We sell outdoor gadgets online under our own brand and want a foldable GPS camera quadcopter for people who film their trips and have not flown before. Most returns in this class come from parcel damage, broken propellers and wrongly fitted parts.

1. Volume is 50,000 a year. The aim is US$60 ex works with battery and without handset.
2. Ready to fly, it weighs no more than 450 g and stays within 370 x 370 mm over the turning blades.
3. It folds by hand, without tools. Complete, for carrying, it fits 220 x 170 x 70 mm. In the retail carton its space is 220 x 120 x 70 mm; parts that come off by hand may lie in a separate tray.
4. It hovers for 24 minutes on one charge in still air. Full thrust is at least twice its weight.
5. It films in 1080p. The pilot aims the camera in flight from level to at least 45 degrees down. The memory card can be changed without opening the body.
6. The camera must not touch the ground on take-off or landing from flat, hard ground.
7. It holds its position outdoors, and indoors without satellites.
8. It works with our present 2.4 GHz handset and with a phone over 5 GHz Wi-Fi.
9. The customer changes the battery by hand, and it goes in one way only. The battery must pass UN 38.3, because we ship by air.
10. The customer changes a propeller by hand. A propeller put in the wrong place must not hold.
11. Packed in its carton, it survives a 1 m drop on any face. In flight nothing may fold by itself.
12. It is used in dry weather, from 0 to 40 °C.
13. The colour is black with silver accents, and no wires show.

# The design

**What the brief loads**

1. **Load cases.** I design for 440 g, a weight of 4.3 N, and for 2.5 N of thrust on each motor mount. Each motor also twists its arm with up to 0.025 N m. Knocks and the carton drop will be worse than flight, so hinges and arm roots get the extra material.

**Rotors and energy**

2. **Propellers.** They are 142 mm across, with motors 192 mm apart across and 148 mm fore and aft. The blades sweep 334 x 290 mm, and about 6 mm remain between front and rear discs. A 127 mm propeller would leave more room between the discs, but ideal hover power rises as 142/127, by 12%, and 24 minutes would then use 96% of the battery in point 3.

3. **Three cells.** Hover is estimated at 69 W, so 0.4 h needs 27.6 Wh. Three 2,900 mAh lithium-polymer cells hold 11.1 V x 2.9 Ah = 32.2 Wh, of which hovering uses 86%. Cells of 2,500 mAh would hold 27.8 Wh, and the 24 minutes would drain them. Two of the 2,900 mAh cells hold 21.5 Wh. With one 50 g cell less, hovering takes about 69 x (390/440)^1.5 = 58 W, so even a full discharge ends after 22 minutes.

4. **Motors.** I buy 1406 outrunners of 1,500 rpm/V, rated at 6 A. At 11.1 V they would run 16,650 rpm unloaded, against 12,700 rpm at most under load. Peak torque of 25 mN m takes 25/6.4 = 3.9 A, and with an estimated 0.5 A of idle current 4.4 A. That would take motors rated at 4 A past their limit, and a motor that burns out drops the craft. The 6 A leave 1.6 A in hand, about a quarter, which a full-thrust test has to confirm. The drive is direct, on two 2 x 5 x 2.5 mm ball bearings.

**Getting into the carton**

5. **Arms that fold end to end.** Fixed arms measure 223 mm over the legs and miss both folded widths. Here all four arms lie at one height and turn 83 degrees along the hull, front arms rearward and rear arms forward. Folded, their motor axes are 23.6 mm apart and the motors 20 mm across, so the arms can hardly be longer. The craft is then 105 mm wide.

6. **Propellers while folded.** One-piece blades get in the way of the full fold. Hinged blades would cure that, but add eight blade pivots to a US$60 product. Instead the front arms also click in at 62 degrees, where the blades lie side by side and the width is 150 mm. For the carton the propellers come off.

7. **Folding legs.** The feet reach 15.2 mm beyond the motor axes. Two make 30.4 mm, more than the 23.6 mm available, so the legs must fold inward first. Each turns on a 2 mm steel pin. An 11.5 N spring presses it against a 0.4 mm nub that clicks in both positions, at an estimated 3 N on the foot.

**Hinges that stay open and hide the wires**

8. **Bearings.** Each arm turns on a 9.8 mm spigot below and in a 7.2 mm bore above, about 19 mm apart. Thrust gives 2.5 N x 66 mm = 165 N mm at the front hinge, or 8.6 N on each bearing, which greased plastic carries without bushes: even on 2 mm² of contact it is 4.3 MPa, and ABS yields at about 40 MPa. The leads pass through the hollow upper pivot, so folding hardly changes their length.

9. **Detent.** A sprung cam drops into grooves in the spigot. Its spring gives 18 N and its flanks rise 4.8 mm per radian: 0.086 N m without friction, over three times the motor's 0.025 N m. With friction I expect 0.2 N m by hand. The open groove lies 6 degrees beyond the stop, so the cam keeps pressing the arm onto the stop and takes up play.

**Propellers a beginner cannot misfit**

10. **Bayonet.** Screws need a tool. Here the customer presses the hub down 1 mm and twists it 44 degrees. Two hooks drive the hub, and thrust plus a 4.4 N spring hold it behind 0.6 mm barbs. The two kinds of seat are mirror images, so a propeller of the other hand finds no hold.

**Camera**

11. **One driven axis.** A three-axis gimbal costs more and the brief asks only for tilt. A micro servo turns the head through two 30-tooth gears, from 10 degrees up to 50 down. Even with its estimated 7 g at the barrel's end, the head needs 0.007 x 9.81 x 21 = 1.4 mN m; the servo is rated at 12. Four silicone dampers carry the assembly.

12. **Ground clearance.** At 50 degrees down the barrel is under 1 mm from the ground. The controller therefore levels it below 1 m of height and before switching off; the barrel then clears the ground by 13.5 mm and the drum behind it by 12 mm.

**Body, battery and boards**

13. **Three layers.** The hull carries the hinges, the frame closes the battery bay and holds the upper bearings, and the top shell covers the boards. Silver trims cover the rear hinges. The battery slides in from the tail and latches; a rib beneath it and uneven contact blades allow one way only. Soft foam fills the 4.4 mm over the cells and gives way as they swell.

14. **Electronics.** A GPS receiver sits under the plastic top, and an optical-flow camera looks through the belly for indoor use. The Wi-Fi video board's card goes in through a notch on the right. Each arm holds its own motor driver. Keyed plugs at the flight board leave no soldering in the body.

**How the pieces are made at 50,000 a year**

- Hull, frame, top shell, vent panels, arms, legs and yokes: injection-moulded ABS with walls mostly 1.2 mm. Openings lean or stay open along the draw; only the frame needs a slide, for its nose and eye holes.
- Trims and camera head: moulded ABS, sprayed silver.
- Eyes, arm lamps and power button: moulded diffusing PC.
- Hinge cams and tilt gear: acetal. Servo gear: nylon, which runs against the acetal.
- Propellers: glass-filled PP. Their seats: glass-filled nylon.
- Battery case: flame-retardant ABS, welded by ultrasound. Its foam is die-cut.
- Springs: coiled stainless wire.
- Flight, driver, nose lamp and button boards: etched FR4, soldered by reflow.
- Bought: motors, servo, camera, GPS, video and flow modules, cells, protection board, plugs, dampers, pins and 73 screws. Most screws form their own thread in plastic, which saves inserts.

**Assembly and service**

1. Screw each motor to its arm from inside; fit driver, lamp and leg in the undercover, and close the arm. Screw the propeller seat to the motor and press its spring on.
2. Fit eyes, nose lamp board and button board to the frame. Build the camera in its yoke and hang it underneath.
3. Fit the video and flow modules in the hull. Set cams, springs and arms on the spigots and drive the pivot screws.
4. Screw down the frame and plug in the camera ribbon from below.
5. Fit the battery plug and flight board, plug in the leads on the deck and add the trims. The top shell follows with the GPS board and power button in it; the GPS lead is plugged in as it goes on.
6. Fit the propellers and slide in the battery. The customer can replace both by hand.

**Check against the brief**

1. Volume: met by the moulding processes; at a shot a minute, even the 200,000 legs a year take a one-cavity mould 3,333 hours. Cost: not costed, so quotes for bought parts, moulds and assembly must be set against the US$60 before release; plain plastic hinges, one-piece blades, one camera axis and nearly slide-free moulds serve it.
2. Span: met, 334 x 290 mm. Mass: about 440 g by a tally of estimates, only 10 g under the limit; to be weighed. The cover in point 13 comes on top, and the thrust in point 4 leaves it 8 g.
3. Folded: met, 198 x 150 x 61 mm complete and 198 x 105 x 61 mm without propellers, camera level.
4. Hover: expected at 440 g, and still to be tested; the 24 minutes take 69 x 0.4 = 27.6 Wh of the battery's 32.2 Wh. Cells that hold 2,900 mAh at this size and weight are a dense type, which may cost more and has to be tested at full thrust. Thrust: I expect 2.2 N a rotor, below the 2.5 N design load. The 8.8 N in all is only 2.0 times the weight at 440 g; to be tested. Above 448 g it falls short, and then the craft must lose mass or the blades gain pitch.
5. Camera: met, 1080p, 50 degrees down, card reached from outside. Roll is not stabilised mechanically, and play in the tilt drive may reach about 4 degrees. If that shows in the film, a light spring has to hold the gears on one flank.
6. Ground contact: met only while the controller levels the camera; to be tested. Near the ground it knows its height from a barometer, which can drift by a metre, so the levelling must start higher up or a downward range sensor be added.
7. Position hold: sensors fitted; to be tested.
8. Radio links: fitted; to be tested with your handset, whose radio protocol I still need from you.
9. Battery: hand change and one-way fit met; UN 38.3 to be tested. Pulling it out is the only full isolation.
10. Propellers: met by the mirrored bayonets.
11. Drop: to be tested. Self-folding: the detent exceeds motor torque; to be tested under vibration.
12. Dry use: suited, with no seals; temperatures to be tested.
13. Colours: met. Wires: missed from below, where the camera's ribbon and servo lead show in its open bay, and the ribbon also in the belly slot through which it is plugged in. A black clip-on cover must close that slot and the bay to under the head, and the ribbon must leave the head farther back: with the camera level or raised it now comes out underneath, where the lowered barrel leaves no room for a cover. The ribbon's room at full tilt has to be worked out, and the cover costs a mould.

The model that follows doesn't yet have the bay cover with the ribbon's new way out. This holds up its release, because the brief asks that no wires show.

design.py (build123d, millimetres) builds the pieces and their assembly, and ends with product, the parts list, where each made piece names the folder of its shop programs. Its other words: bodies: what moves as one, the first standing still; joins: how the copies of a body hold; joints: a tree, each at 0 in the pose drawn; stops: copies that meet at the end of a range; couples: gears, screws, belts and cables; followers: pushed along until they touch; springs: their two ends; cables: drawn only; order: each copy with the way it comes from, and how far; show: about six seconds of the product at work; limbs: a latch, tab or flap that bends as part of its piece; yearly: how many are made in a year; spec: the ratings, loads, sizes and flows of such a product; drives: what moves each axis; balances: it walks, flies, swims or balances. Part 1 of 3:

FILE: design.py
"""Folding GPS camera quadcopter. The nose points to -y, the craft's left side to +x."""

from collections import namedtuple
from functools import cache
from math import acos, atan2, cos, degrees, hypot, pi, radians, sin, sqrt, tan

from build123d import *


# Mouldings and their screws
WALL, RIB, DRAFT, PIN_DRAFT = 1.2, 1.0, 1.0, 0.6
PLAY, LEAD_IN = 0.1, 0.4
COVE, ROOT_COVE = 0.6, 0.3  # inside corners between walls, and at the roots of ribs and bosses
GATE_SINK = 0.45  # a gate on a face that passes close to another piece lies this far back
SHUT_OFF = 3.0  # the lean of an edge along which one half of the mould shuts on the other
BLEND, CHEEK_BLEND = 0.7, 1.2  # on the edges of spine, trims, pods and barrel; round the cheeks and the camera's brow
SCREW_D, PILOT_D, CLEAR_D, BOSS_D = 1.7, 1.35, 1.9, 3.8  # thread-forming screws
WELL_D, WELL_FLOOR, HEAD_ROOM, PILOT_DEPTH = 3.7, 1.0, 1.8, 5.5  # counterbores for their heads

# Levels above the floor
BELLY, CHIN, DECK, CREASE = 8.0, 35.0, 45.5, 54.0
DECK_TOP = DECK + WALL
SEAT_TOP = DECK + HEAD_ROOM + WELL_FLOOR
ARM_SOLE, ARM_SEAM, POD_TOP = 25.5, 35.5, 38.5

# Nose band: x, y at the crease, and how far it stands out at the deck and at the chin
BAND = [(0, -90.2, -0.4, -2.2), (11, -89.3, -0.4, -2.0), (21, -86.3, -0.2, -1.3), (29, -80.3, 0.3, -0.6), (33.3, -71.5, 1.4, 2.0),
        (34.9, -58, 1.4, 2.6), (35.4, -44, 1.2, 2.2), (35, -30, 1.0, 1.8), (32.9, -17, 0.4, 0.8), (27.6, -3, 0.3, 0.6)]
WAIST_Y, JAMB_Y, TAIL_Y = -3.0, -79.0, 97.0
EYE_X, EYE_Z, EYE_D, EYE_FLAT = 17.0, 44.8, 13.4, 5.4
EYE_BULGE, EYE_CENTRE = 26.0, (EYE_X - 7.6, -64.0, EYE_Z + 1.8)

# Top shell: cheeks (half width, rise, fullness), in even steps along y, and the crown of the spine (y, z)
CHEEK_FROM, CHEEK_STEP, CHEEK_FOOT = -93.0, 6.0, 55.1
CHEEKS = [(15, -1.2, 4), (22, 0.9, 4), (28.8, 3.3, 4), (32.4, 5.5, 4), (34.1, 7.0, 4.1), (34.9, 8.1, 4.3), (35.4, 8.9, 4.6), (35.7, 9.5, 5),
          (35.8, 9.9, 5.4), (35.7, 10.1, 5.9), (35.5, 10.2, 6.4), (35.1, 10.1, 6.9), (34.2, 9.9, 7.3), (32.8, 9.5, 7.5), (30.7, 8.7, 7.5), (27.9, 7, 7.5)]
CROWN = [(-94, 53.8), (-83, 59), (-72, 63.2), (-58, 66.4), (-42, 68), (-22, 68.5), (0, 67.8), (25, 66.4), (50, 64.7), (70, 62.8), (82, 60), (91, 57.2), (100, 55.6)]
CROWN_FALL = 0.0045  # drop at x from the middle: this times x squared
SPINE_FRONT = [(10.2, -93), (11.5, -83), (15.4, -65.5), (21, -44), (25.8, -24), (28.3, -8)]
SPINE_REAR = [(28.3, -8), (24.6, 0), (22, 10), (19.3, 27), (16.7, 45), (14.8, 61), (12.6, 76), (9.8, TAIL_Y)]
SHELL_SCREWS = [(31.4, -45), (8.5, 69)]
VENT_FROM, VENT_PITCH, VENT_COUNT, VENT_TOP, VENT_WIDTH = 42.0, 3.4, 7, 60.4, 1.2

# Shoulder trims
TRIM = [(5, WAIST_Y + 0.15), (27.6, WAIST_Y + 0.15), (28.3, 28, 10), (38, 52.3, 2), (30, 91.5, 2), (20, TAIL_Y), (5, TAIL_Y)]
TRIM_FRAME = [(26.6, -6), (45, -6), (45, 100), (19.2, 100), (18.6, 81), (15.6, 69.5), (21, 26)]
WINDOW = [(23.6, 28), (34, 53.6), (27.6, 83.6), (21.6, 86.6), (21, 80), (18.2, 68)]
WINGLET = [(26, 66), (34.9, 66), (44.7, 78.5), (43.7, 83.5), (27.5, 94.8), (22, 90)]
TRIM_TOP = Plane((38, 52, 55.2), x_dir=(1, 0, -0.13), z_dir=(0.13, 0.035, 1))
WINGLET_TIP, WINGLET_SLOPES = (44, 80, 48.7), [(0.38, -0.14), (0.31, 0.09)]  # two facets that meet in a ridge: their fall along x and y
FRAME_RISE, PANEL_T = 0.9, 1.0
TRIM_SCREW, TRIM_TAB, TAB_HALF, TAB_WEB = (17.7, 85), (14.5, 32), 2.6, 20.2  # one screw from below, one from above through a tab under the spine

# Hull
TUB = [(27, -54, 2.5), (27, -7, 3), (23.4, -2, 3), (23.4, 35, 3), (26.4, 60, 3), (25, 90, 4)]
TUB_FRONT, TUB_TAIL, BILGE = -54.0, 90.0, 1.3
RAMP_FROM, RAMP_TO = 61.0, 13.5  # the belly rises toward the tail
FLANK_FACET, FACET_FROM, FACET_TO = [(6, 21.6, 22.6), (30, 23.7, 24.7)], 2.0, 37.5  # z, and its x at FACET_TO and at FACET_FROM
BAY_X, BAY_FRONT = 21.0, JAMB_Y - 0.5
JAW_POCKET = (JAMB_Y + 0.2, TUB_FRONT + 0.3)  # the two ends of a front arm's pocket, on the ledge
JAW = {13.0: [(25.4, -75.6), (29.2, -76.9), (33.9, -73.4), (34.6, -66), (25, -52.3), (22.2, -52.3), (22.2, -71.5)],
       22.0: [(24.4, -80), (29.5, -78.1), (34.8, -73.8), (35.3, -65.7), (25.1, -52.3), (21.5, -52.3), (21.5, -77.2)],
       25.2: [(24, -81.6), (29.8, -78.5), (35.2, -73.9), (35.6, -65.6), (25.2, -52.3), (21.3, -52.3), (21.3, -78.5)],
       CHIN: [(23.1, -84), (30.3, -78.7), (36, -74), (36, -65.5), (25.4, -52.3), (21.1, -52.3), (21.1, -79)]}
JAW_SOLE, JAW_RISE = (22, 13.4), 0.38  # x, z; it rises outward
JAW_CORE = [(26, -74.2, 1), (29.3, -75.8, 2), (33.3, -72.8, 2), (33.6, -66.2, 2), (24.7, -54, 0.5), (23.3, -54, 0.5), (23.3, -70.8, 1)]  # it holds the pivot screw's head
HULL_SCREWS, HULL_WELL_TOP = [(21, -47.5), (21, -14), (21, 66)], 38.0
RAIL_X, RAIL_RUNS, EAR_T, EAR_HALF = 14.8, [(-48, -44.3), (-17, 0), (8, 89)], 2.0, 5.6
DECK_RIBS, CROSS_RIBS, DECK_RIB_H = [(14.5, -56, 72), (23.2, -24, 13.6)], (-8, 36, 60), 2.4
FEED_POST, FEED_POST_D = (28.5, -22), 2.0  # the frame's sprue ends on it, in free air under the top shell
RIBBON_WAY, RIBBON_WAY_END = 13.0, -39.7  # a finger's width
LEAD_WAYS = [(-23.4, -28.5), (20.2, 4)]  # slots in the deck that pass the plugs of the video and flow leads

# Arms, in a frame that stands under the motor with x pointing outward; 5.9 lie between the tips of the front and rear propellers
Arm = namedtuple("Arm", "name motor heading pivot fold top root_sole lamp screw front_bend rear_bend")
FRONT = Arm("front", (96, -74), 0.6, (-66, 3.7), 1, 44.6, ARM_SOLE, -1, -53, (-54, 19.5, 25), (-46, 25.5, -20))
REAR = Arm("rear", (96, 74), 3.2, (-59.4, 6.8), -1, 45.0, ARM_SOLE + 1, 1, -48.8, (-44, 24.5, 30), (-49.8, 8, -2.5))
BEAM_HALF, POD_R, POD_FLAT, EYE_R, BEAM_END, ROOT_STEP = 5.5, 11.2, 9.5, 7.0, -11.2, -45.5
NECK, MOTOR_BAY = (-13.3, 12.5, -7), 24.0  # the blend from beam to pod; the beam ends in an arc round the motor
POD_SCREW_Y, POD_WELL_TOP, ROOT_ROOF = 7.0, 31.5, 2.4
LAMP_X, LAMP_LENGTH, LAMP_TOP, LAMP_DEPTH = -31.7, 12.6, 31.0, 3.4
ESC_X, ESC_Y, ESC_Z, ESC_SIZE = -31.0, 3.1, 33.5, (26.0, 13.0, 1.0)

# Arm hinges
FOLD, STOW = 83, 62  # until the arm lies along the hull; a front arm also clicks in where its blades lie beside the folded rear arm's
SPIGOT_D, SPIGOT_BORE, SPIGOT_TOP, TRUNNION_D, WIRE_BORE, TRUNNION_TOP = 9.8, 4.5, 28.8, 7.0, 4.6, 47.3
LUG_R, LUG_ANGLE, LUG_MIDDLE, COLLAR_R, COLLAR_TOP = 6.75, 66, 160, 7.9, 48.3
CAM_D, CAM_EAR, CAM_EAR_WIDTH, CAM_HEIGHT, CAM_FLOOR, CAM_LIFT = 9.7, 5.6, 2.0, 3.6, 1.3, 1.3  # it rises 0.8 at work, which leaves 0.5 for the gate on its rim
TOOTH, TOOTH_IN, TOOTH_OUT, TOOTH_TIP, RAMP = 1.3, 3.2, 4.7, 12, 12  # a helical flank runs RAMP degrees for each mm of height: 50 degrees steep
# The end grooves lie beyond the stops, so the teeth stay on their flanks, take up the ears' 1.6 degrees of play and press the lug on its stop
OVERRUN, FOLDED_OVERRUN = 6, 2
POST_D, PIVOT_SCREW_D, WASHER_D, WASHER_T = 3.9, 2.0, 6.0, 0.5  # the pivot screw takes the detent spring's thrust
SPRING_D, SPRING_WIRE, SPRING_COILS, SPRING_FREE, SPRING_FITTED = 6.0, 0.8, 4, 10.5, 7.7  # 18 N; with friction the detent holds 0.2 N m
DECK_SCREW, SEAT_RIB, DECK_SEAT = (23.6, -57.8), 2.7, DECK_TOP + 0.8  # it ties the deck down beside the front hinge
CAM_Z = SPIGOT_TOP + OVERRUN / RAMP
SPRING_Z = CAM_Z + CAM_FLOOR

# Legs, in the arm's frame
LEG_PIN, LEG_PIN_D, LEG_PIN_LENGTH, LEG_PIN_GRIP, KNUCKLE_R, KEEPER_Y = (5.1, 29.9), 2.0, 16, 0.03, 2.6, 7.1
LEG_SPRING_D, LEG_SPRING_WIRE, LEG_SPRING_COILS, LEG_SPRING_FREE, LEG_SPRING_FITTED = 4.0, 0.6, 4, 6.8, 5.2  # 11.5 N
NUB, NUB_IN, NUB_OUT, NUB_TIP, NUB_RAMP = 0.4, 2.2, 4.4, 14, 27  # the knuckle clicks dry over its 30 degree flanks, down and folded, at 3 N on the foot
LEG_SHIFT, LEG_FOLD = NUB + PLAY, 90
LEG_IN, LEG_FOOT, LEG_KNEE, LEG_RIB_Z, LEG_TOP = 9.55, 15.2, 14.2, 24.6, 35.5
LEG_HALF_FOOT, LEG_HALF_TOP, LOOP_HALF, LOOP_X, LOOP_BAR, LOOP_FOOT = 3.8, 6.3, 1.3, 1.2, 1.3, 4.5

# Motors and propellers, in heights above the pod
MOTOR_R, MOTOR_TOP, MOTOR_PCD, SHAFT_D, STATOR_D, STATOR_H = 10.0, 17.0, 12.0, 2.0, 14.0, 6.0  # size 1406, four M2 on a 12 mm circle
STATOR_Z, BELL_Z, CAP_Z, BEARING_ZS = 5.6, 4.0, 11.8, (1.0, 9.6)
SEAT_H, SEAT_PCD, HUB_R, HUB_SOLE, HUB_RIM, HUB_TOP, HUB_FLOOR = 3.2, 14.0, 8.0, 22.0, 28.3, 29.5, 25.0
HUB_BORE, SLOT_IN, SLOT_OUT, SLOT_ANGLE = 3.3, 4.7, 6.7, 57
# The bayonet: pressed down and twisted by hand, a ledge under each slot passes the barb of a hook on the seat
LEDGE_TOP, LEDGE_ANGLE, HOOK_TOP, HOOK_BACK, HOOK_TIP, HOOK_BARB, HUB_PUSH, HUB_TWIST, PILOT_TOP = 23.6, 31, 25.4, -43, 27, 0.6, 1.0, 44, 28.0
HUB_SPRING_D, HUB_SPRING_WIRE, HUB_SPRING_COILS, HUB_SPRING_FREE = 5.6, 0.5, 3, 8.0  # 4.4 N
SEAT_FACE = MOTOR_TOP + SEAT_H
PROP_R, BLADE_ROOT, BLADE_EDGE, TIP_CORNER, FULL_THRUST = 71.0, 3.5, 0.7, 1.2, 2.5
# leading edge y, z; trailing edge y, z; thickness, in even steps from root to tip
BLADE = [(4.4, 27.3, -5.2, 22.9, 1.6), (4.6, 27.5, -9.6, 21.6, 1.6), (5.0, 27.6, -12.2, 21.3, 1.45), (5.0, 27.6, -12.6, 21.9, 1.3), (4.7, 27.5, -11.0, 23.0, 1.2),
         (4.3, 27.4, -8.7, 24.0, 1.1), (3.9, 27.3, -6.6, 24.8, 1.05), (3.4, 27.1, -5.1, 25.3, 1.0), (3.0, 26.9, -4.2, 25.6, 0.95)]

# Camera
# Under 1 m of height, and before it switches off, the controller levels the camera: the barrel then stands 13.5 over the feet, higher than the belly
TILT_Y, TILT_Z, TILT, TILT_RANGE = -79.8, 21.3, 30, (-10, 50)  # degrees below level
DRUM_R, DRUM_HALF, BLOCK_HALF, BARREL_D, BARREL_END, LENS_D = 9.3, 12.5, 6.7, 15.2, 21.0, 8.6
CHEEK_R, CHEEK_IN, CHEEK_OUT = 9.6, 12.8, 18.5
JOURNAL_D, JOURNAL_FROM, KEY_D, KEY_FLAT, HEAD_SCREW_X = 5.0, 15.2, 7.0, 2.7, 8.8
SENSOR_HALF, SENSOR_Z = 5.0, 2.0
MODULE, TEETH, GEAR_FACE, GEAR_X, BACKLASH, GEAR_GRIP = 0.5, 30, 2.1, 13.0, 0.08, 0.08  # both gears are pressed on their flats
SERVO_SLOPE, SERVO_HALF, SERVO_BACK, SERVO_END, SERVO_SHAFT, SERVO_KEY = 25, 4.2, 6.3, 12.4, 3.9, 1.6
SERVO_S = MODULE * TEETH
SERVO_BEARING_D, SERVO_HUB_END = 6.0, 4.1  # the servo gear's hub runs in the left yoke, which holds the gears in mesh and the servo in its socket
YOKE_SCREWS, YOKE_OPEN, YOKE_MOUTH, YOKE_EAR = [(16, -11.7), (8.5, 11.7)], 7.1, 10.5, 2.0  # along and across the gear centres
FLANGE_Z, DAMPER_X, DAMPER_YS, DAMPER_NECK = 39.0, 13.0, (-71.5, -60.3), 3.0

# Battery
PACK_HALF, PACK_FRONT, PACK_REAR, PACK_SOLE, PACK_SEAM, PACK_TOP, PACK_WALL = 17.6, -46.0, 96.0, 16.0, 31.0, 45.1, 1.1
CELL, CELL_Y, FOAM_T, FOAM_CORNER = (32.0, 108.0, 7.5), 16.0, 5.0, 3.0  # 4.4 lie over the cells: they swell by 8% before the foam is at half
LATCH_HALF, LATCH_ROOT, LATCH_TIP, BARB, LATCH_SWING, LATCH_STOP = 7.0, 70.5, 87.9, 1.3, 6, PACK_SOLE + 2.8
KEY_RIB_X, KEY_RIB_H, GRIP_YS, GRIP_H, LIP_H = -12.4, 1.3, (91.4, 94.2), 1.4, 3.0
DIRECTOR_W, DIRECTOR_H = 0.5, 0.35
GUARD_Y, GUARD_HALF, GUARD_T = -41.6, 15.5, 1.2  # the protection board's front face, half width and thickness
PLUG_HALF, PLUG_Z, PLUG_H, PLUG_SCREW, PLUG_EAR, BLADE_XS = 7.5, 27.5, 7.0, (9.8, -49.6), 2.2, (-5.6, -2.8, 0, 5.6)  # one of five places is blank, as a key

# Boards and modules
BOARD_Y, BOARD_Z, BOARD_SIZE, BOARD_HOLES = -11.0, 50.5, (40.0, 78.0, 1.2), (14.5, 35.5)
NOSE_BOARD_Y, NOSE_BOARD_SIZE = -76.0, (44.0, 7.0, 1.0)
BUTTON_Y, BUTTON_D, BUTTON_TOP, BUTTON_TRAVEL, BUTTON_LIFT = 88.0, 12.4, 60.5, 0.3, 0.4
TAIL_BOARD_Y, TAIL_BOARD_Z, TAIL_BOARD_SIZE, TAIL_BOARD_SCREW = 83.5, 49.7, (18.0, 19.0, 1.0), (5.8, 77.3)
SWITCH_H, PLUNGER_H = 1.5, 0.5
GPS_Y, GPS_Z, GPS_PITCH = 44.0, 56.5, 28.0
VIDEO_X, VIDEO_Y, VIDEO_SCREWS, FLOW_Y, FLOW_SIZE = -3.5, -30.7, [(17, 9.8), (-17, -9.8)], 14.0, 12.0
# where the leads end, in each board's own x and y
BATTERY_PADS, ARM_SOCKET, ARM_PITCH = [(-3.0, -35.0), (3.0, -35.0)], (15.4, 25.6), 2.0  # Pico-Lock 2.0, keyed, its mouth at the board's edge
SOCKETS = {"video": (-15.0, -13.5), "servo": (-15.0, -4.0), "button": (-15.0, 13.0), "lamp": (15.0, -15.0), "flow": (15.0, 2.0), "gps": (15.0, 13.5)}
DRIVER_PAD_X, DRIVER_PAD_YS = 11.0, (-3.4, 0.0, 3.4)
NOSE_PADS, TAIL_PADS = [(-1.3, 0.6), (1.3, 0.6)], [(-1.0, -7.6), (1.0, -7.6), (-1.0, -5.0), (1.0, -5.0)]


# Outlines: each gives its wire on the XY plane, drawn in by an inset

def moved_in(points, insets):
    """The corners of an anticlockwise polygon, each drawn in by its inset."""
    out = []
    for k, (p, inset) in enumerate(zip(points, insets)):
        here = Vector(*p[:2])
        before, after = (here - Vector(*points[k - 1][:2])).normalized(), (Vector(*points[(k + 1) % len(points)][:2]) - here).normalized()
        out.append(here + Vector(0, 0, 1).cross(before + after) * (inset / (1 + before.dot(after))))
    return out


def joined(arcs):
    """A closed wire through corners (one point) and arcs (three), with straight runs between."""
    edges = []
    for arc, following in zip(arcs, arcs[1:] + arcs[:1]):
        edges += [Edge.make_three_point_arc(*arc)] if len(arc) == 3 else []
        edges.append(Edge.make_line(arc[-1], following[0]))
    return Wire(edges)


def corners(points):
    """A polygon of (x, y) or (x, y, corner radius)."""
    if sum(a[0] * b[1] - a[1] * b[0] for a, b in zip(points, points[1:] + points[:1])) < 0:
        points = points[::-1]

    def wire(inset):
        spots, arcs = moved_in(points, [inset] * len(points)), []
        for k, (p, here) in enumerate(zip(points, spots)):
            back, on = (spots[k - 1] - here).normalized(), (spots[(k + 1) % len(spots)] - here).normalized()
            if len(p) == 2:
                arcs.append([here])
                continue
            radius, half = max(p[2] + (inset if back.cross(on).Z > 0 else -inset), 0.3), acos(back.dot(on)) / 2
            arcs.append([here + back * (radius / tan(half)), here + (back + on).normalized() * (radius / sin(half) - radius), here + on * (radius / tan(half))])
        return joined(arcs)
    return wire


def belt(circles):
    """The line that runs anticlockwise round circles (x, y, radius); a negative radius is a hollow."""
    def wire(inset):
        rounds, ways, arcs = [(x, y, r - inset) for x, y, r in circles], [], []
        for (x0, y0, r0), (x1, y1, r1) in zip(rounds, rounds[1:] + rounds[:1]):
            ways.append(atan2(y1 - y0, x1 - x0) - acos((r0 - r1) / hypot(x1 - x0, y1 - y0)))
        for k, (x, y, r) in enumerate(rounds):
            sweep = (ways[k] - ways[k - 1]) % (2 * pi) - (2 * pi if r < 0 else 0)
            arcs.append([Vector(x + r * cos(a), y + r * sin(a)) for a in (ways[k - 1], ways[k - 1] + sweep / 2, ways[k])])
        return joined(arcs)
    return wire


def rect(x0, y0, x1, y1, *radius):
    return corners([(x, y, *radius) for x, y in ((x0, y0), (x1, y0), (x1, y1), (x0, y1))])


def oblong(x, y, width, length, *radius):
    return rect(x - width / 2, y - length / 2, x + width / 2, y + length / 2, *radius)


def disc(x, y, d):
    return lambda inset: Wire.make_circle(d / 2 - inset, Plane((x, y, 0)))


def discs(points, d):
    return [disc(x, y, d) for x, y in points]


def sector(x, y, r0, r1, middle, angle):
    """A part of a ring about (x, y)."""
    def wire(inset):
        arcs = []
        for r, way in ((r1 - inset, 1), (r0 + inset, -1)):
            half = way * (radians(angle / 2) - inset / r)
            arcs.append([Vector(x + r * cos(radians(middle) + a), y + r * sin(radians(middle) + a)) for a in (-half, 0, half)])
        return joined(arcs)
    return wire


def placed(outline, place):
    return lambda inset: outline(inset).moved(place)


def both(points):
    """The points and their mirror images across the craft's middle."""
    return [*points, *((-x, *rest) for x, *rest in points[::-1])]


def sided(points, side):
    return [(side * x, *rest) for x, *rest in points]


# Features: each narrows by its draft from z0 toward z1

def tapered(outline, z0, z1, inset=0.0, draft=DRAFT):
    return Solid.make_loft([outline(inset).moved(Pos(0, 0, z0)), outline(inset + abs(z1 - z0) * tan(radians(draft))).moved(Pos(0, 0, z1))], True)


def pad(outlines, z0, z1, inset=0.0, draft=DRAFT, within=None, mode=Mode.ADD):
    solids = [tapered(o, z0, z1, inset, draft) for o in (outlines if isinstance(outlines, list) else [outlines])]
    add([s for solid in solids for s in (solid & within).solids()] if within else solids, mode=mode)


def pocket(outlines, z0, z1, inset=0.0, draft=DRAFT):
    pad(outlines, z0, z1, inset, draft, mode=Mode.SUBTRACT)


def keep(outline, z0, z1, inset=0.0, draft=DRAFT):
    pad(outline, z0, z1, inset, draft, mode=Mode.INTERSECT)


def holes(points, d, z0, z1):
    pocket(discs(points, d), z0, z1, draft=0)


def screw_wells(points, mouth, top, within=None):
    """Counterbored bosses that rise from a wall at mouth; the other piece's boss lands on top."""
    pad(discs(points, WELL_D + 2 * RIB), top, mouth + 0.5, draft=-PIN_DRAFT, within=within)
    pocket(discs(points, WELL_D), top - WELL_FLOOR, mouth - 1, draft=-PIN_DRAFT)
    holes(points, CLEAR_D, top - 2, top + 1)


def screw_bosses(points, tip, root, depth=PILOT_DEPTH, within=None):
    pad(discs(points, BOSS_D), tip, root, draft=-DRAFT, within=within)
    pocket(discs(points, PILOT_D), tip, tip + depth * (1 if root > tip else -1), -0.02, PIN_DRAFT)


def lead_in(x, y, d, z, way, size=LEAD_IN):
    """The cone that chamfers a bore's mouth at z; way: 1 if the bore runs up from there."""
    return tapered(disc(x, y, d + 2 * size + 0.2), z - way * 0.1, z + way * (size + 0.1), draft=45)


def peg(outline, z0, z1, draft=PIN_DRAFT, size=0.3):
    """A pad that ends in a chamfer at z1."""
    shoulder = z1 - size * (1 if z1 > z0 else -1)
    pad(outline, z0, shoulder, draft=draft)
    pad(outline, shoulder, z1, abs(shoulder - z0) * tan(radians(draft)), 45)


def inside_corners(part):
    """The edges along which two faces meet in a sharp hollow."""
    first, found = {}, []
    for face in part.faces():
        for edge in face.edges():
            other, spot = first.setdefault(edge, face), edge.position_at(0.5)
            if other is not face and other.normal_at(spot).cross(face.normal_at(spot)).dot(edge.tangent_at(0.5)) > 0.5:
                found.append(edge)
    return ShapeList(found)


def at_level(z):
    """Picks the edges that lie flat at that height."""
    return lambda edge: all(abs(edge.position_at(t).Z - z) < 0.01 for t in (0, 0.5, 1))


def upright(edge):
    return abs(edge.tangent_at(0.5).Z) > 0.95


def cove(builder, radius, where=lambda edge: True):
    """Rounds the inside corners that the piece has so far, or those of them that where picks."""
    fillet(inside_corners(builder.part).filter_by(where), radius)


def footed(outline, tip, floor, inset=0.0, draft=DRAFT, radius=ROOT_COVE):
    """A rib or boss that widens from its tip to the floor, and runs into it with a radius."""
    sunk = floor + (0.2 if floor > tip else -0.2)
    with BuildPart(mode=Mode.PRIVATE) as rib:
        pad(outline, tip, sunk, inset, -draft)
        pad(outline, floor, sunk, inset - abs(tip - floor) * tan(radians(draft)) - radius - PLAY, 0)
        cove(rib, radius)
    return rib.part


def dished(outline, floor, mouth, inset=0.0, draft=PIN_DRAFT, radius=COVE):
    """The room of a pocket whose inside corners are all rounded."""
    room = tapered(outline, floor, mouth, inset, -draft)
    return room.fillet(radius, room.edges() - room.edges().filter_by(at_level(mouth)))


def helical(r0, r1, middle, tip, ramp, z_tip, z_root):
    """A tooth or groove round the z axis, tip degrees wide at z_tip; each of its radial flanks runs out by ramp degrees a mm."""
    def face(z):
        half = radians(tip / 2 + ramp * abs(z - z_tip))
        return Wire.make_polygon([(r, s * r * tan(half), z) for r, s in ((r0, -1), (r1, -1), (r1, 1), (r0, 1))])
    return Solid.make_loft([face(z_tip), face(z_root)], True).rotate(Axis.Z, middle)


def above(plane, offset=0.0):
    return Solid.make_box(400, 400, 100, Plane(plane.from_local_coords((-200, -200, offset)), plane.x_dir, plane.z_dir))


def mirrored(part, plane):
    with BuildPart() as other:
        mirror(part, about=plane)
    return other.part


# Where the arms stand

def arm_frame(arm, side):
    return Pos(side * arm.motor[0], arm.motor[1]) * Rot(0, 0, 90 - side * (90 - arm.heading))


def on_arm(arm, side, x, y, z):
    """A point of the left arm's frame, on the arm of that side."""
    return tuple(round(v, 3) for v in (arm_frame(arm, side) * Pos(x, side * y, z)).position)


def pivot_of(arm, side=1):
    return on_arm(arm, side, *arm.pivot, 0)[:2]


def hinge_frame(arm, side, turn=0.0):
    """On the pivot, with x pointing outward, turned by that much toward the folded place."""
    return Pos(*pivot_of(arm, side)) * Rot(0, 0, 90 - side * (90 - arm.heading - arm.fold * turn))


HINGES = [(arm, side) for arm in (FRONT, REAR) for side in (1, -1)]


# Body skins

def band(level=0, hollow=False, tail=WAIST_Y):
    """The nose band's outline at the crease (0), the deck (1) or the chin (2), run on to tail."""
    rows = [*both(BAND[1:])[len(BAND) - 1:], *BAND]

    def wire(inset):
        stand = [(0, *row[2:])[level] for row in rows]
        stand = [min(s, -0.3 * level) if hollow else s for s in stand]
        ends = [(rows[0][0] + 4.4, rows[0][1] + 14), *rows, (rows[-1][0] - 4.4, rows[-1][1] + 14)]
        spots = moved_in(ends, [0, *(inset - s for s in stand), 0])[1:-1]
        spots[0].Y = spots[-1].Y = WAIST_Y
        steps = [0.0]
        for a, b in zip(rows, rows[1:]):
            steps.append(steps[-1] + hypot(b[0] - a[0], b[1] - a[1]))
        back = [spots[-1], *([Vector(spots[-1].X, tail), Vector(spots[0].X, tail)] if tail > WAIST_Y else []), spots[0]]
        return Wire([Edge.make_spline(spots, parameters=steps), *(Edge.make_line(a, b) for a, b in zip(back, back[1:]))])
    return wire


@cache
def band_body(inset=0.0, hollow=False):
    """The band from chin to crease; hollow: the room inside it, which opens upward and rearward."""
    over = 0.5 if hollow else 0
    return Solid.make_loft([band(level, hollow, WAIST_Y + 4 * over)(inset).moved(Pos(0, 0, z)) for level, z in ((2, CHIN - over), (1, DECK), (0, CREASE + over))])


def spine(inset):
    half = [*SPINE_FRONT, *SPINE_REAR[1:]]
    spots, n, m = moved_in(both(half), [inset] * 2 * len(half)), len(SPINE_FRONT), len(half)
    runs = [spots[:n], spots[n - 1:m], spots[m - 1:m + 1], spots[m:2 * m - n + 1], spots[2 * m - n:], [spots[-1], spots[0]]]
    return Wire([Edge.make_spline(run) if len(run) > 2 else Edge.make_line(*run) for run in runs])


@cache
def crown_body(inset=0.0):
    """All that lies under the spine's crown."""
    line, wide = Edge.make_spline([Vector(0, y, z - inset * (1.08 if y < -70 else 1)) for y, z in CROWN]), 32
    sections = []
    for k in range(25):
        _, y, z = line.position_at(k / 24)
        arch = [Vector(x, y, z - CROWN_FALL * x * x) for x in (-wide, 0, wide)]
        foot = [arch[-1], Vector(wide, y, 40), Vector(-wide, y, 40), arch[0]]
        sections.append(Wire([Edge.make_spline(arch, parameters=[0, 1, 2]), *(Edge.make_line(a, b) for a, b in zip(foot, foot[1:]))]))
    return Solid.make_loft(sections)


@cache
def cheek_body(inset=0.0):
    """All that lies under the two domed cheeks beside the spine."""
    across, sections = [-1.05, -1, -0.93, -0.84, -0.72, -0.55, -0.3, 0, 0.3, 0.55, 0.72, 0.84, 0.93, 1, 1.05], []
    for k, (half, rise, full) in enumerate(CHEEKS):
        y = CHEEK_FROM + k * CHEEK_STEP + 0.2 * inset
        arch = [Vector(u * (half - 0.6 * inset), y, CHEEK_FOOT - inset + rise * (1 - abs(u) ** full)) for u in across]
        foot = [arch[-1], Vector(arch[-1].X, y, 42), Vector(arch[0].X, y, 42), arch[0]]
        sections.append(Wire([Edge.make_spline(arch, parameters=across), *(Edge.make_line(a, b) for a, b in zip(foot, foot[1:]))]))
    return Solid.make_loft(sections)


@cache
def shell_body(inset=0.0):
    """The top shell's skin, or with an inset the room under it."""
    with BuildPart() as ridge:
        add(crown_body(inset))
        keep(spine, CREASE - 3, 72, inset)
        keep(band(tail=TAIL_Y + 5), CREASE - inset, 75, inset + PLAY)
        if inset in (0, WALL):
            fillet(ridge.faces().sort_by(Axis.Z)[-1].edges(), COVE if inset else BLEND)
    with BuildPart() as skin:
        add(cheek_body(inset))
        keep(band(tail=TAIL_Y + 5), CREASE - inset, 75, inset)
        if not inset:
            fillet(skin.faces().sort_by(Axis.Z)[-1].edges().sort_by(SortBy.LENGTH)[-1], CHEEK_BLEND)
        add(ridge.part)
    return skin.part


@cache
def tub_body(inset=0.0, top=DECK):
    tub, lean = corners(both(TUB)), tan(radians(DRAFT))
    levels = [(BELLY + inset, inset * 0.4 + BILGE + 0.6), (BELLY + BILGE + 0.8 + inset * 0.4, inset + 0.57), (top, inset + (DECK - top) * lean)]
    ramp = Plane((0, RAMP_FROM, BELLY), x_dir=(1, 0, 0), z_dir=(0, RAMP_TO - BELLY, RAMP_FROM - TUB_TAIL))
    with BuildPart() as skin:
        loft([Face(tub(d).moved(Pos(0, 0, z))) for z, d in levels], ruled=True)
        add(above(ramp, -inset), mode=Mode.SUBTRACT)
        for side in (1, -1):  # a facet at the foot of the waist, which ends in an upright step
            facet = [[(front - inset, FACET_FROM), (30, FACET_FROM), (30, FACET_TO + inset - z * lean), (rear - inset, FACET_TO + inset - z * lean)] for z, rear, front in FLANK_FACET]
            loft([Face(corners(sided(points, side))(0).moved(Pos(0, 0, z))) for points, (z, *_) in zip(facet, FLANK_FACET)], mode=Mode.SUBTRACT)
    return skin.part


@cache
def trim_body(inset=0.0):
    """The left trim's skin, or with an inset the room under it."""
    with BuildPart() as fin:
        pad(corners(WINGLET), DECK - inset, 60, inset)
        for fall_x, fall_y in WINGLET_SLOPES:
            add(above(Plane(WINGLET_TIP, x_dir=(1, 0, -fall_x), z_dir=(fall_x, fall_y, 1)), -inset), mode=Mode.SUBTRACT)
    with BuildPart() as skin:
        pad(corners(TRIM), DECK - inset, 66, inset)
        add(above(TRIM_TOP, -inset - FRAME_RISE * bool(inset)), mode=Mode.SUBTRACT)
        if not inset:
            fillet(skin.faces().sort_by(Axis.Z)[-1].edges(), BLEND)
        add(fin.part)
    return skin.part


def arm_outline(arm):
    x, y, r = NECK
    return belt([(0, 0, POD_R), (x, y, r), arm.rear_bend, (*arm.pivot, EYE_R), arm.front_bend, (x, -y, r)])


def pod_flat(inset):
    return rect(-90, -30, POD_FLAT, 30)(inset)


def along_x(points, x0, x1):
    """A prism of the (y, z) points."""
    return Solid.extrude(Face(Wire.make_polygon([(x0, y, z) for y, z in points])), (x1 - x0, 0, 0))


def along_y(outline, y0, y1, inset=0.0, draft=0.0):
    """A prism of an outline drawn in x and z."""
    return tapered(outline, -y0, -y1, inset, draft).moved(Rot(90, 0, 0))


def over_pod(inset=0.0):
    return tapered(rect(BEAM_END + inset, -20, 20, 20), DECK + 1, POD_TOP - inset) + tapered(disc(0, 0, MOTOR_BAY), POD_TOP - inset, DECK + 1, inset, -SHUT_OFF)


@cache
def arm_top_body(arm, inset=0.0):
    wide, high = (2.9, 4.4) if arm is REAR else (0.9, 0.8)  # the bevel along the front edge
    slope, drop = high / wide, inset * hypot(wide, high) / wide
    with BuildPart() as skin:
        pad(arm_outline(arm), ARM_SEAM - inset, arm.top - inset, inset)
        if inset == WALL:
            fillet(skin.edges().filter_by(at_level(arm.top - inset)), COVE)
        keep(pod_flat, ARM_SEAM - inset, DECK, inset)
        add(over_pod(inset), mode=Mode.SUBTRACT)
        if not inset:
            fillet(skin.faces().filter_by(Plane.XY).sort_by(Axis.Z)[1].edges().filter_by(lambda edge: edge.center().X > BEAM_END + 0.5), BLEND)
        edge = arm.top - high - drop
        add(along_x([(-BEAM_HALF - 1, edge - slope), (-BEAM_HALF + wide + 2, edge + slope * (wide + 2)), (-BEAM_HALF - 1, 52)], -75, BEAM_END + 1.5), mode=Mode.SUBTRACT)
    return skin.part


@cache
def arm_under_body(arm, inset=0.0):
    x, z = LEG_PIN
    with BuildPart() as skin:
        pad(arm_outline(arm), ARM_SEAM + inset, ARM_SOLE + inset, inset)
        keep(pod_flat, ARM_SEAM + inset, ARM_SOLE - 1, inset)
        add(along_y(corners([(-90, ARM_SOLE - 0.05), (POD_FLAT - 0.05, ARM_SOLE - 0.05, z - ARM_SOLE), (POD_FLAT + 0.4, 50), (-90, 50)]), -30, 30, inset), mode=Mode.INTERSECT)
        if arm.root_sole > ARM_SOLE:
            pocket(rect(-90, -30, ROOT_STEP + inset, 30), ARM_SOLE - 1, arm.root_sole + inset)
    return skin.part


# Body pieces

def eye_outline(side):
    """Round with a flat brow, drawn in x and z."""
    def wire(inset):
        r, flat = EYE_D / 2 - inset, EYE_FLAT - inset
        half = sqrt(r * r - flat * flat)
        return joined([[Vector(side * EYE_X + x, EYE_Z + z) for x, z in ((-half, flat), (0, -r), (half, flat))]])
    return wire


def ledge(arm):
    """The top of the hull's jaw or ear that the arm stands on."""
    return arm.root_sole - 0.3


def post_end(arm):
    return ledge(arm) - EAR_T


def detent_grooves(arm, side):
    turns = (-OVERRUN, STOW, FOLD + FOLDED_OVERRUN) if arm is FRONT else (-OVERRUN, FOLD + OVERRUN)
    return [helical(1.5, SPIGOT_D / 2 + 0.3, a, TOOTH_TIP, RAMP, SPIGOT_TOP - TOOTH, SPIGOT_TOP + PLAY).moved(hinge_frame(arm, side, turn)) for turn in turns for a in (0, 180)]


def ear_outline(side):
    x, y = pivot_of(REAR)
    return corners(sided([(24.2, y - EAR_HALF), (x + EAR_HALF, y - EAR_HALF, EAR_HALF - 0.2), (x + EAR_HALF, y + EAR_HALF, EAR_HALF - 0.2), (24.2, y + EAR_HALF)], side))


def ear_pad(side, x0, x1):
    """It stands on the ear; its outer face draws upward and its two edges downward."""
    y, (lean, flare) = pivot_of(REAR)[1], ((DECK - ledge(REAR)) * tan(radians(a)) for a in (PIN_DRAFT, SHUT_OFF))
    return Solid.make_loft([corners(sided([(x0, y - half), (x, y - half), (x, y + half), (x0, y + half)], side))(0).moved(Pos(0, 0, z))
                            for z, x, half in ((ledge(REAR), x1, EAR_HALF), (DECK, x1 - lean, EAR_HALF + flare))])


def jaw_hollow(side):
    return tapered(corners(sided([(23.5, -77.8, 0.4), (26, -77, 0.4), (23.5, -73.4, 0.4)], side)), ledge(FRONT) + 0.5, 22.4)


def battery_mouth():
    """With a notch in its sill for the pack's key rib."""
    notch = tapered(oblong(KEY_RIB_X, TUB_TAIL, WALL + 0.6, 5), PACK_SOLE - KEY_RIB_H - 0.2, PACK_SOLE + 1, draft=-SHUT_OFF)
    return tapered(rect(-PACK_HALF, TUB_TAIL - 3, PACK_HALF, TUB_TAIL + 3), PACK_SOLE - PLAY, DECK + 1, draft=-SHUT_OFF) + notch


def ribbon_way():
    """Here a finger plugs the camera's ribbon in under the video board, with the body closed."""
    return tapered(rect(-RIBBON_WAY / 2, TUB_FRONT - 1, RIBBON_WAY / 2, RIBBON_WAY_END, 1), BELLY - 1, BELLY + 5, -PLAY, SHUT_OFF)


def video_screws():
    return [(VIDEO_X + x, VIDEO_Y + y) for x, y in VIDEO_SCREWS]


def card_way():
    """A notch in the right bilge, where a microSD card goes into the video board."""
    return tapered(oblong(-27, VIDEO_Y, 6, 13), BELLY - 1, BELLY + 7, -2 * PLAY, SHUT_OFF)


def arm_pocket(side):
    """The room over a jaw's ledge, in which the front arm turns."""
    x0, x1, (y0, y1) = BAY_X + 0.9, 60, JAW_POCKET
    return tapered(corners(sided([(x0, y0), (x1, y0), (x1, y1), (x0, y1)], side)), ledge(FRONT), DECK + 1, draft=-SHUT_OFF)


def before_bay():
    """The room ahead of the camera bay's walls, which lean back from the chin."""
    return tapered(rect(-60, -120, 60, BAY_FRONT), CHIN, DECK + 1, draft=-SHUT_OFF)


def on_floor(edge):
    """Picks the edges on the hull's floor and on its ramp."""
    slope = (RAMP_TO - BELLY) / (TUB_TAIL - RAMP_FROM)
    return all(abs(end.Z - BELLY - WALL - slope * max(end.Y - RAMP_FROM, 0)) < 0.05 for end in edge.vertices())


@cache
def make_hull():
    skin, floor, rear = tub_body(), BELLY + WALL, pivot_of(REAR)
    with BuildPart() as hull:
        add(skin)
        for side in (1, -1):
            # the jaw beside the camera bay, with the front arm's pocket
            with BuildPart(mode=Mode.PRIVATE) as jaw:
                loft([Face(corners(sided([(*p, 1.0) if k in (0, 1, 2, 3) else p for k, p in enumerate(points)], side))(0).moved(Pos(0, 0, z))) for z, points in JAW.items()], ruled=True)
                pocket(corners(sided([(10, JAW_POCKET[0]), (45, JAW_POCKET[0]), (45, -45), (10, -45)], side)), ledge(FRONT), CHIN + 0.5, draft=-SHUT_OFF)
                add(above(Plane((side * JAW_SOLE[0], 0, JAW_SOLE[1]), x_dir=(0, 1, 0), z_dir=(side * JAW_RISE, 0, -1))), mode=Mode.SUBTRACT)
                pocket(corners(sided(JAW_CORE, side)), min(JAW), post_end(FRONT), draft=PIN_DRAFT)  # cored from below
                add(jaw_hollow(side), mode=Mode.SUBTRACT)  # and from above
            add(jaw.part)
            # the bay's wall; its rear end runs out round the tub's corner in an edge that leans back
            lean = lambda z: JAW_POCKET[1] + (z - ledge(FRONT)) * tan(radians(SHUT_OFF))
            wall = [Wire.make_polygon([(side * x, y, z) for x, y in ((x0, BAY_FRONT - d), (x1, BAY_FRONT - d), (x1, -58 + d), (x2, lean(z)), (x2 - 0.4, -51.6), (x0, -51.6))])
                    for z, x0, x1, x2, d in ((ledge(FRONT) - 0.2, BAY_X + 0.3, BAY_X + 1.85, 26.4, 0), (DECK, BAY_X + 0.08, BAY_X + 1.6, 27.0, 0.25))]
            add(Solid.make_loft(wall, True) - before_bay())
            # the rear arm's ear, its gussets, and a pad above it that draws upward
            pad(ear_outline(side), ledge(REAR), ledge(REAR) - EAR_T)
            add(ear_pad(side, 24.2, 26.4))
            pad(oblong(side * 27.4, rear[1] + 2, 3.8, 1.5), ledge(REAR), DECK, draft=PIN_DRAFT)
            for y in (rear[1] - 4.3, rear[1] + 4.3):
                loft([Face(corners(sided([(24.2, y - t), (x, y - t), (x, y + t), (24.2, y + t)], side))(0).moved(Pos(0, 0, z))) for z, x, t in ((ledge(REAR) - EAR_T + 0.1, 35, 0.7), (18.5, 25, 0.6))])
        screw_bosses(both([DECK_SCREW]), DECK, ledge(FRONT) - 0.2)
        add(tub_body(WALL, DECK + 1), mode=Mode.SUBTRACT)
        cove(hull, COVE, on_floor)
        cove(hull, COVE, lambda edge: upright(edge) and edge.length > 15 and TUB_FRONT - 7 < edge.center().Y < TUB_FRONT + 1 and abs(edge.center().X) < 25)
        cove(hull, ROOT_COVE, lambda edge: upright(edge) and edge.length > 15 and abs(edge.center().Y - rear[1] - 2) < 1)
        # hinge spigots with the detent's grooves
        for arm, side in HINGES:
            peg(disc(*pivot_of(arm, side), SPIGOT_D), ledge(arm) - 0.2, SPIGOT_TOP)
            pocket(disc(*pivot_of(arm, side), SPIGOT_BORE), SPIGOT_TOP + 1, post_end(arm) - 0.5, draft=PIN_DRAFT)
            for groove in detent_grooves(arm, side):
                add(groove, mode=Mode.SUBTRACT)
        # inside: battery rails and mouth, screw wells, plug posts and module seats
        pad([rect(s * RAIL_X - 0.6, y0, s * RAIL_X + 0.6, y1) for s in (1, -1) for y0, y1 in RAIL_RUNS], BELLY + 0.5, PACK_SOLE - PLAY, draft=PIN_DRAFT, within=tub_body(WALL / 2))
        add(battery_mouth(), mode=Mode.SUBTRACT)
        cove(hull, ROOT_COVE, lambda edge: on_floor(edge) and abs(abs(edge.center().X) - RAIL_X) < 1)
        pad([oblong(x + 2.8 * x / abs(x), y, 5, 3.6) for x, y in both(HULL_SCREWS)], HULL_WELL_TOP - 2, BELLY + 0.5, draft=-PIN_DRAFT, within=tub_body(WALL / 2))
        screw_wells(both(HULL_SCREWS), BELLY, HULL_WELL_TOP, within=tub_body(WALL / 2))
        pad([rect(x - 0.5, TUB_FRONT + 0.9, x + 0.5, y) for x, y in both([PLUG_SCREW])], PLUG_Z - 1, floor - 0.5, draft=-PIN_DRAFT, within=tub_body(WALL / 2))
        screw_bosses(both([PLUG_SCREW]), PLUG_Z, floor - 0.5)
        screw_wells(video_screws(), BELLY, BELLY + HEAD_ROOM + WELL_FLOOR)
        pad(oblong(0, FLOW_Y, FLOW_SIZE + 2.3, FLOW_SIZE + 2.3, 1), floor - 0.2, floor + 2.5)
        cove(hull, COVE, lambda edge: upright(edge) and any(hypot(abs(edge.center().X) - x, edge.center().Y - y) < 5.2 for x, y in HULL_SCREWS))
        cove(hull, ROOT_COVE, lambda edge: hypot(edge.center().X, edge.center().Y - FLOW_Y) < FLOW_SIZE)
        pocket(oblong(0, FLOW_Y, FLOW_SIZE + 0.1, FLOW_SIZE + 0.1), floor, floor + 3, draft=-DRAFT)
        holes([(0, FLOW_Y)], 6, BELLY - 1, floor + 1)
        # belly: vents, ways for the camera's ribbon and the memory card, driver holes and the latch's window
        pocket([oblong(x + 3.5 * k, y, 1.6, length, 0.7) for k in range(-3, 4) for x, y, length in ((VIDEO_X, VIDEO_Y + 2, 19), (0, 42, 26))], BELLY - 1, floor + 0.5, draft=0)
        add([ribbon_way(), card_way()], mode=Mode.SUBTRACT)
        holes(both([SHELL_SCREWS[1], TRIM_SCREW]), 4.5, BELLY, PACK_SOLE)
        pocket(rect(-LATCH_HALF - 3, LATCH_TIP - 15, LATCH_HALF + 3, LATCH_TIP - 1.5, 2), BELLY, PACK_SOLE, draft=0)
    return hull.part


def behind_apron():
    return tapered(rect(-50, JAW_POCKET[0], 50, 10), DECK, CHIN - 1, draft=-SHUT_OFF)


def eye_holes():
    return [along_y(eye_outline(side), JAMB_Y - 0.5, -95, -0.06, -PIN_DRAFT) for side in (1, -1)]


def square_on_pivot(arm, side):
    return hinge_frame(arm, side, -arm.heading * arm.fold)


def trunnion_ways(bore_top=COLLAR_TOP + 0.4, slot_top=COLLAR_TOP + 0.4):
    """The upper bearings of the arms, each with its lead-in and the slot whose two ends stop the arm's lug."""
    bore = TRUNNION_D + 2 * PLAY
    ways = [tapered(placed(outline, square_on_pivot(arm, side)), DECK - 1, top, draft=draft) for arm, side in HINGES
            for outline, top, draft in ((disc(0, 0, bore), bore_top, 0), (sector(0, 0, 3, LUG_R + 1.5 * PLAY, side * LUG_MIDDLE, FOLD + LUG_ANGLE + 0.2), slot_top, PIN_DRAFT))]
    return [*ways, *(lead_in(*pivot_of(*hinge), bore, DECK, 1) for hinge in HINGES)]


def plug_way():
    """It passes the battery plug, which hangs on the flight board's leads, and the driver for its screws."""
    half, y = PLUG_SCREW[0] + PLUG_EAR + 0.3, PLUG_SCREW[1]
    return corners(both([(6.5, y - 8.4, 2), (6.5, y - 3.4, 1), (half, y - 3.4, 0.5), (half, PACK_FRONT + 4.5, 2)]))


def deck_outline():
    return corners(both([(TRIM[1][0], WAIST_Y - 4), *TRIM[2:6]]))


def deck_screw_seat(side):
    """A seat and ribs that lead the front arm's loads from collar and band to the deck screw."""
    x, y = DECK_SCREW
    ribs = [oblong(side * (x + 5), y + s * SEAT_RIB, 16, WALL) for s in (1, -1)] + [oblong(side * (x + SEAT_RIB), y + 3.2, WALL, 20), oblong(side * (x - SEAT_RIB), y + 4.5, WALL, 15.6)]
    with BuildPart() as seat:
        pad(oblong(side * (x + 5), y + 3.2, 20, 23), DECK + 0.5, DECK_TOP)
        pad(ribs, DECK + 0.5, DECK_TOP + DECK_RIB_H + 0.4)
        cove(seat, ROOT_COVE, at_level(DECK_TOP))
        pad(oblong(side * x, y, 2 * SEAT_RIB, 2 * SEAT_RIB), DECK + 0.5, DECK_SEAT)
        add(band_body(WALL / 2), mode=Mode.INTERSECT)
    return seat.part

@cache
def make_frame():
    with BuildPart() as frame:
        # the band, with its apron round the nose
        add(band_body())
        add(behind_apron(), mode=Mode.SUBTRACT)
        room = band_body(WALL, True)
        with BuildPart(mode=Mode.SUBTRACT) as well:
            pad([rect(-50, -100, 50, 10)], DECK_TOP, CREASE + 2, draft=0, within=room)
            fillet(well.edges().filter_by(at_level(DECK_TOP)).sort_by(SortBy.LENGTH)[-1], COVE)
        pad([rect(-50, -100, 50, JAMB_Y + 1.5)], CHIN - 1, DECK_TOP + 1, draft=0, within=room, mode=Mode.SUBTRACT)
        add(eye_holes(), mode=Mode.SUBTRACT)
        # the deck over the battery
        pad(deck_outline(), DECK, DECK_TOP, WALL + 0.15)
        pad([corners(sided(WINGLET, side)) for side in (1, -1)], DECK, DECK_TOP, WALL + 0.15)
        pad(rect(-SPINE_REAR[-1][0], TAIL_Y - 1.4, SPINE_REAR[-1][0], TAIL_Y), DECK, CREASE, draft=PIN_DRAFT)
        # ribs, and the bosses of the boards and trims
        pad([rect(x - RIB / 2, y0, x + RIB / 2, y1) for x, y0, y1 in both(DECK_RIBS)], DECK + 0.5, DECK_TOP + DECK_RIB_H)
        pad([oblong(0, y, 52, RIB) for y in CROSS_RIBS], DECK + 0.5, DECK_TOP + DECK_RIB_H - 0.6)
        pad(rect(-6, BUTTON_Y - 0.6, 6, BUTTON_Y + 0.6), DECK + 0.5, TAIL_BOARD_Z)
        screw_bosses(board_screws() + both([TRIM_TAB]), BOARD_Z, DECK + 0.5, 4.4)
        screw_bosses(both([TAIL_BOARD_SCREW]), TAIL_BOARD_Z, DECK + 0.5, TAIL_BOARD_Z - DECK + 1)
        screw_bosses(both(HULL_SCREWS), HULL_WELL_TOP, DECK + 0.5)
        cove(frame, ROOT_COVE, lambda edge: abs(edge.center().X) < 26.1 and JAMB_Y + 5 < edge.center().Y < TAIL_Y - 2 and (upright(edge) or at_level(DECK_TOP)(edge) or at_level(DECK)(edge)))
        add([*(deck_screw_seat(side) for side in (1, -1)), footed(disc(*FEED_POST, FEED_POST_D), CREASE, DECK_TOP)])
        # collars round the arms' upper bearings
        for arm, side in HINGES:
            middle, (start, end) = square_on_pivot(arm, side), (20 if arm is FRONT else 66, 264)
            room = band_body(0.4) if arm is FRONT else tapered(corners(sided(WINGLET, side)), DECK, CREASE, WALL + 0.2)
            pad(placed(disc(0, 0, TRUNNION_D + 2.2), middle), DECK + 0.3, TRUNNION_TOP + 0.2, within=room)
            pad(placed(sector(0, 0, 3, COLLAR_R, side * (start + end) / 2, end - start), middle), DECK, COLLAR_TOP, within=room)
        for way in trunnion_ways():
            add(way, mode=Mode.SUBTRACT)
        # screw wells, guides and cable ways
        screw_wells(both([*SHELL_SCREWS, TRIM_SCREW]), DECK, SEAT_TOP)
        length, _, thick = NOSE_BOARD_SIZE
        pad([oblong(s * (length / 2 - 0.2), NOSE_BOARD_Y - thick / 2 + 0.3, 2.8, thick + 2.8) for s in (1, -1)], DECK + 0.01, DECK_TOP + 4)
        pocket(oblong(0, NOSE_BOARD_Y - thick / 2, length + 0.1, thick + 0.1), DECK_TOP, CREASE, draft=-PIN_DRAFT)
        holes(damper_spots(), DAMPER_NECK, DECK - 1, DECK_TOP + 1)
        holes(both([DECK_SCREW]), CLEAR_D, DECK - 1, DECK_SEAT + 1)
        pocket([plug_way(), oblong(0, 48, 22, 14, 3), *(oblong(x, y, 3.6, 7.5, 1) for x, y in LEAD_WAYS)], DECK - 1, DECK_TOP + 1, draft=0)
    return frame.part


def board_screws():
    return both([(BOARD_HOLES[0], BOARD_Y + s * BOARD_HOLES[1]) for s in (1, -1)])


def damper_spots():
    return both([(DAMPER_X, y) for y in DAMPER_YS])


def gps_screws():
    return [(0, GPS_Y + s * GPS_PITCH / 2) for s in (1, -1)]


def spine_vents():
    return [tapered(oblong(s * 15.5, VENT_FROM + k * VENT_PITCH, 5.8, VENT_WIDTH), VENT_TOP, CREASE - 1, draft=-SHUT_OFF) for s in (1, -1) for k in range(VENT_COUNT)]


def button_hole():
    return tapered(disc(0, BUTTON_Y, BUTTON_D + 0.4), CREASE, 70, draft=-PIN_DRAFT)


@cache
def make_top_shell():
    inside = shell_body(WALL / 2)
    with BuildPart() as shell:
        add(shell_body())
        add(shell_body(WALL), mode=Mode.SUBTRACT)
        # bosses for the deck and the GPS, and the button's collar
        pad(discs(both(SHELL_SCREWS), BOSS_D + 0.15), CREASE, 70, draft=-DRAFT, within=inside)
        screw_bosses(both(SHELL_SCREWS), SEAT_TOP, CREASE + 0.5)
        screw_bosses(gps_screws(), GPS_Z + 1, 70, 5, within=inside)
        pad(disc(0, BUTTON_Y, BUTTON_D + 2.6), CREASE, 70, draft=-PIN_DRAFT, within=inside)
        add(button_hole(), mode=Mode.SUBTRACT)
        # air slots in the spine's flanks; open below so that the mould needs no slides
        add(spine_vents(), mode=Mode.SUBTRACT)
    return shell.part


def spine_way():
    return tapered(spine, DECK - 1, 66, -0.75, SHUT_OFF)


def over_tab():
    x, y = TRIM_TAB
    return tapered(spine, 70, BOARD_Z + WALL, -0.3, PIN_DRAFT) & tapered(rect(x - TAB_HALF, y - TAB_HALF, 30, y + TAB_HALF), BOARD_Z, 70, -2 * PLAY, -SHUT_OFF)


@cache
def make_left_trim():
    with BuildPart() as trim:
        add(trim_body())
        with BuildPart(mode=Mode.PRIVATE) as valley:
            add(above(TRIM_TOP, -FRAME_RISE))
            pocket(corners(TRIM_FRAME), 50, 64, -0.8, draft=8)
        add(valley.part, mode=Mode.SUBTRACT)
        add(trim_body(WALL), mode=Mode.SUBTRACT)
        pocket(rect(0, WAIST_Y - 1, TRIM[1][0] - WALL, WAIST_Y + 3), DECK - 1, DECK_TOP + PLAY, draft=0)  # it steps over the deck
        screw_bosses([TRIM_SCREW], SEAT_TOP, 60, 7, within=trim_body(WALL / 2))
        add(spine_way(), mode=Mode.SUBTRACT)
        # the tab under the spine
        x, y = TRIM_TAB
        pad(rect(x - TAB_HALF, y - TAB_HALF, TAB_WEB, y + TAB_HALF), BOARD_Z, 60, draft=-PIN_DRAFT, within=trim_body(WALL / 2))
        add(over_tab(), mode=Mode.SUBTRACT)
        holes([TRIM_TAB], CLEAR_D, BOARD_Z, BOARD_Z + WALL)
        pocket(corners(WINDOW), 53, 62, draft=-2)
        pad(corners(WINDOW), 51, 62, -1.15, within=above(Plane(TRIM_TOP.origin, TRIM_TOP.x_dir, -TRIM_TOP.z_dir), WALL), mode=Mode.SUBTRACT)
    return trim.part


@cache
def make_right_trim():
    return mirrored(make_left_trim(), Plane.YZ)


@cache
def make_vent_panel():
    """Flat, so that the same piece turned over serves the other side."""
    rim = [TRIM_TOP.to_local_coords(Axis((x, y, 0), (0, 0, 1)).intersect(TRIM_TOP.offset(-WALL - PANEL_T / 2))) for x, y in WINDOW]
    with BuildPart() as panel:
        extrude(Face(corners([(p.X, p.Y) for p in rim])(-0.85)), amount=PANEL_T / 2, both=True)
    return panel.part


def panel_place(side):
    seat = TRIM_TOP.offset(-WALL - PANEL_T / 2 - 0.02)
    flip = lambda v: Vector(side * v.X, v.Y, v.Z)
    return Location(Plane(flip(seat.origin), flip(seat.x_dir), flip(seat.z_dir) * side))


def eye_ball(inset=0.0):
    return Solid.make_sphere(EYE_BULGE - inset).moved(Pos(EYE_CENTRE) * Rot(0, 90, 0) * Rot(0, 0, 90))


def eye_hollow():
    return along_y(eye_outline(1), -76, -95, 1.1) & eye_ball(WALL)


@cache
def make_left_eye():
    with BuildPart() as eye:
        add(along_y(eye_outline(1), -76, -95, 0.0, 0))
        add(eye_ball(), mode=Mode.INTERSECT)
        add(along_y(eye_outline(1), -76, -95, -1.0, 0) & band_body(WALL + 0.03, True))  # its flange
        add(band_body(WALL + 1.1, True), mode=Mode.SUBTRACT)
        add(eye_hollow(), mode=Mode.SUBTRACT)
    return eye.part


@cache
def make_right_eye():
    return mirrored(make_left_eye(), Plane.YZ)


@cache
def make_power_button():
    r, switch = BUTTON_D / 2, TAIL_BOARD_Z + TAIL_BOARD_SIZE[2] + SWITCH_H + PLUNGER_H - CREASE
    top = BUTTON_TOP - CREASE
    with BuildPart() as button:
        with BuildSketch(Plane.XZ):
            with BuildLine():
                Polyline((0.6, top), (0, top), (0, switch), (1.2, switch), (1.35, top - 1.4))
                RadiusArc((1.35, top - 1.4), (r - 1.25, top - 3.2), 7)
                Polyline((r - 1.25, top - 3.2), (r - 1.15, -1 - BUTTON_LIFT), (r + 1, -1 - BUTTON_LIFT), (r + 1, -BUTTON_LIFT), (r, -BUTTON_LIFT), (r - 0.07, top - 2.8))
                RadiusArc((r - 0.07, top - 2.8), (0.6, top), -8.3)
            make_face()
        revolve(axis=Axis.Z)
    return button.part


# Arms and legs

def motor_screws():
    return [(sx * MOTOR_PCD / sqrt(8), sy * MOTOR_PCD / sqrt(8)) for sx in (1, -1) for sy in (1, -1)]


def pod_screws():
    return [(0, POD_SCREW_Y), (0, -POD_SCREW_Y)]


def beam_screw(arm):
    return (arm.screw, 0.5)


def double_d(radius, flat):
    """Round with two flats along x."""
    def wire(inset):
        r, f = radius - inset, flat - inset
        half = sqrt(r * r - f * f)
        return joined([[Vector(s * half, -s * f), Vector(s * r, 0), Vector(s * half, s * f)] for s in (1, -1)])
    return wire


def cam_outlines(x=0.0, y=0.0):
    """The cam's round, and the two ears that make it turn with the arm."""
    return [disc(x, y, CAM_D), oblong(x, y, CAM_EAR_WIDTH, 2 * CAM_EAR)]
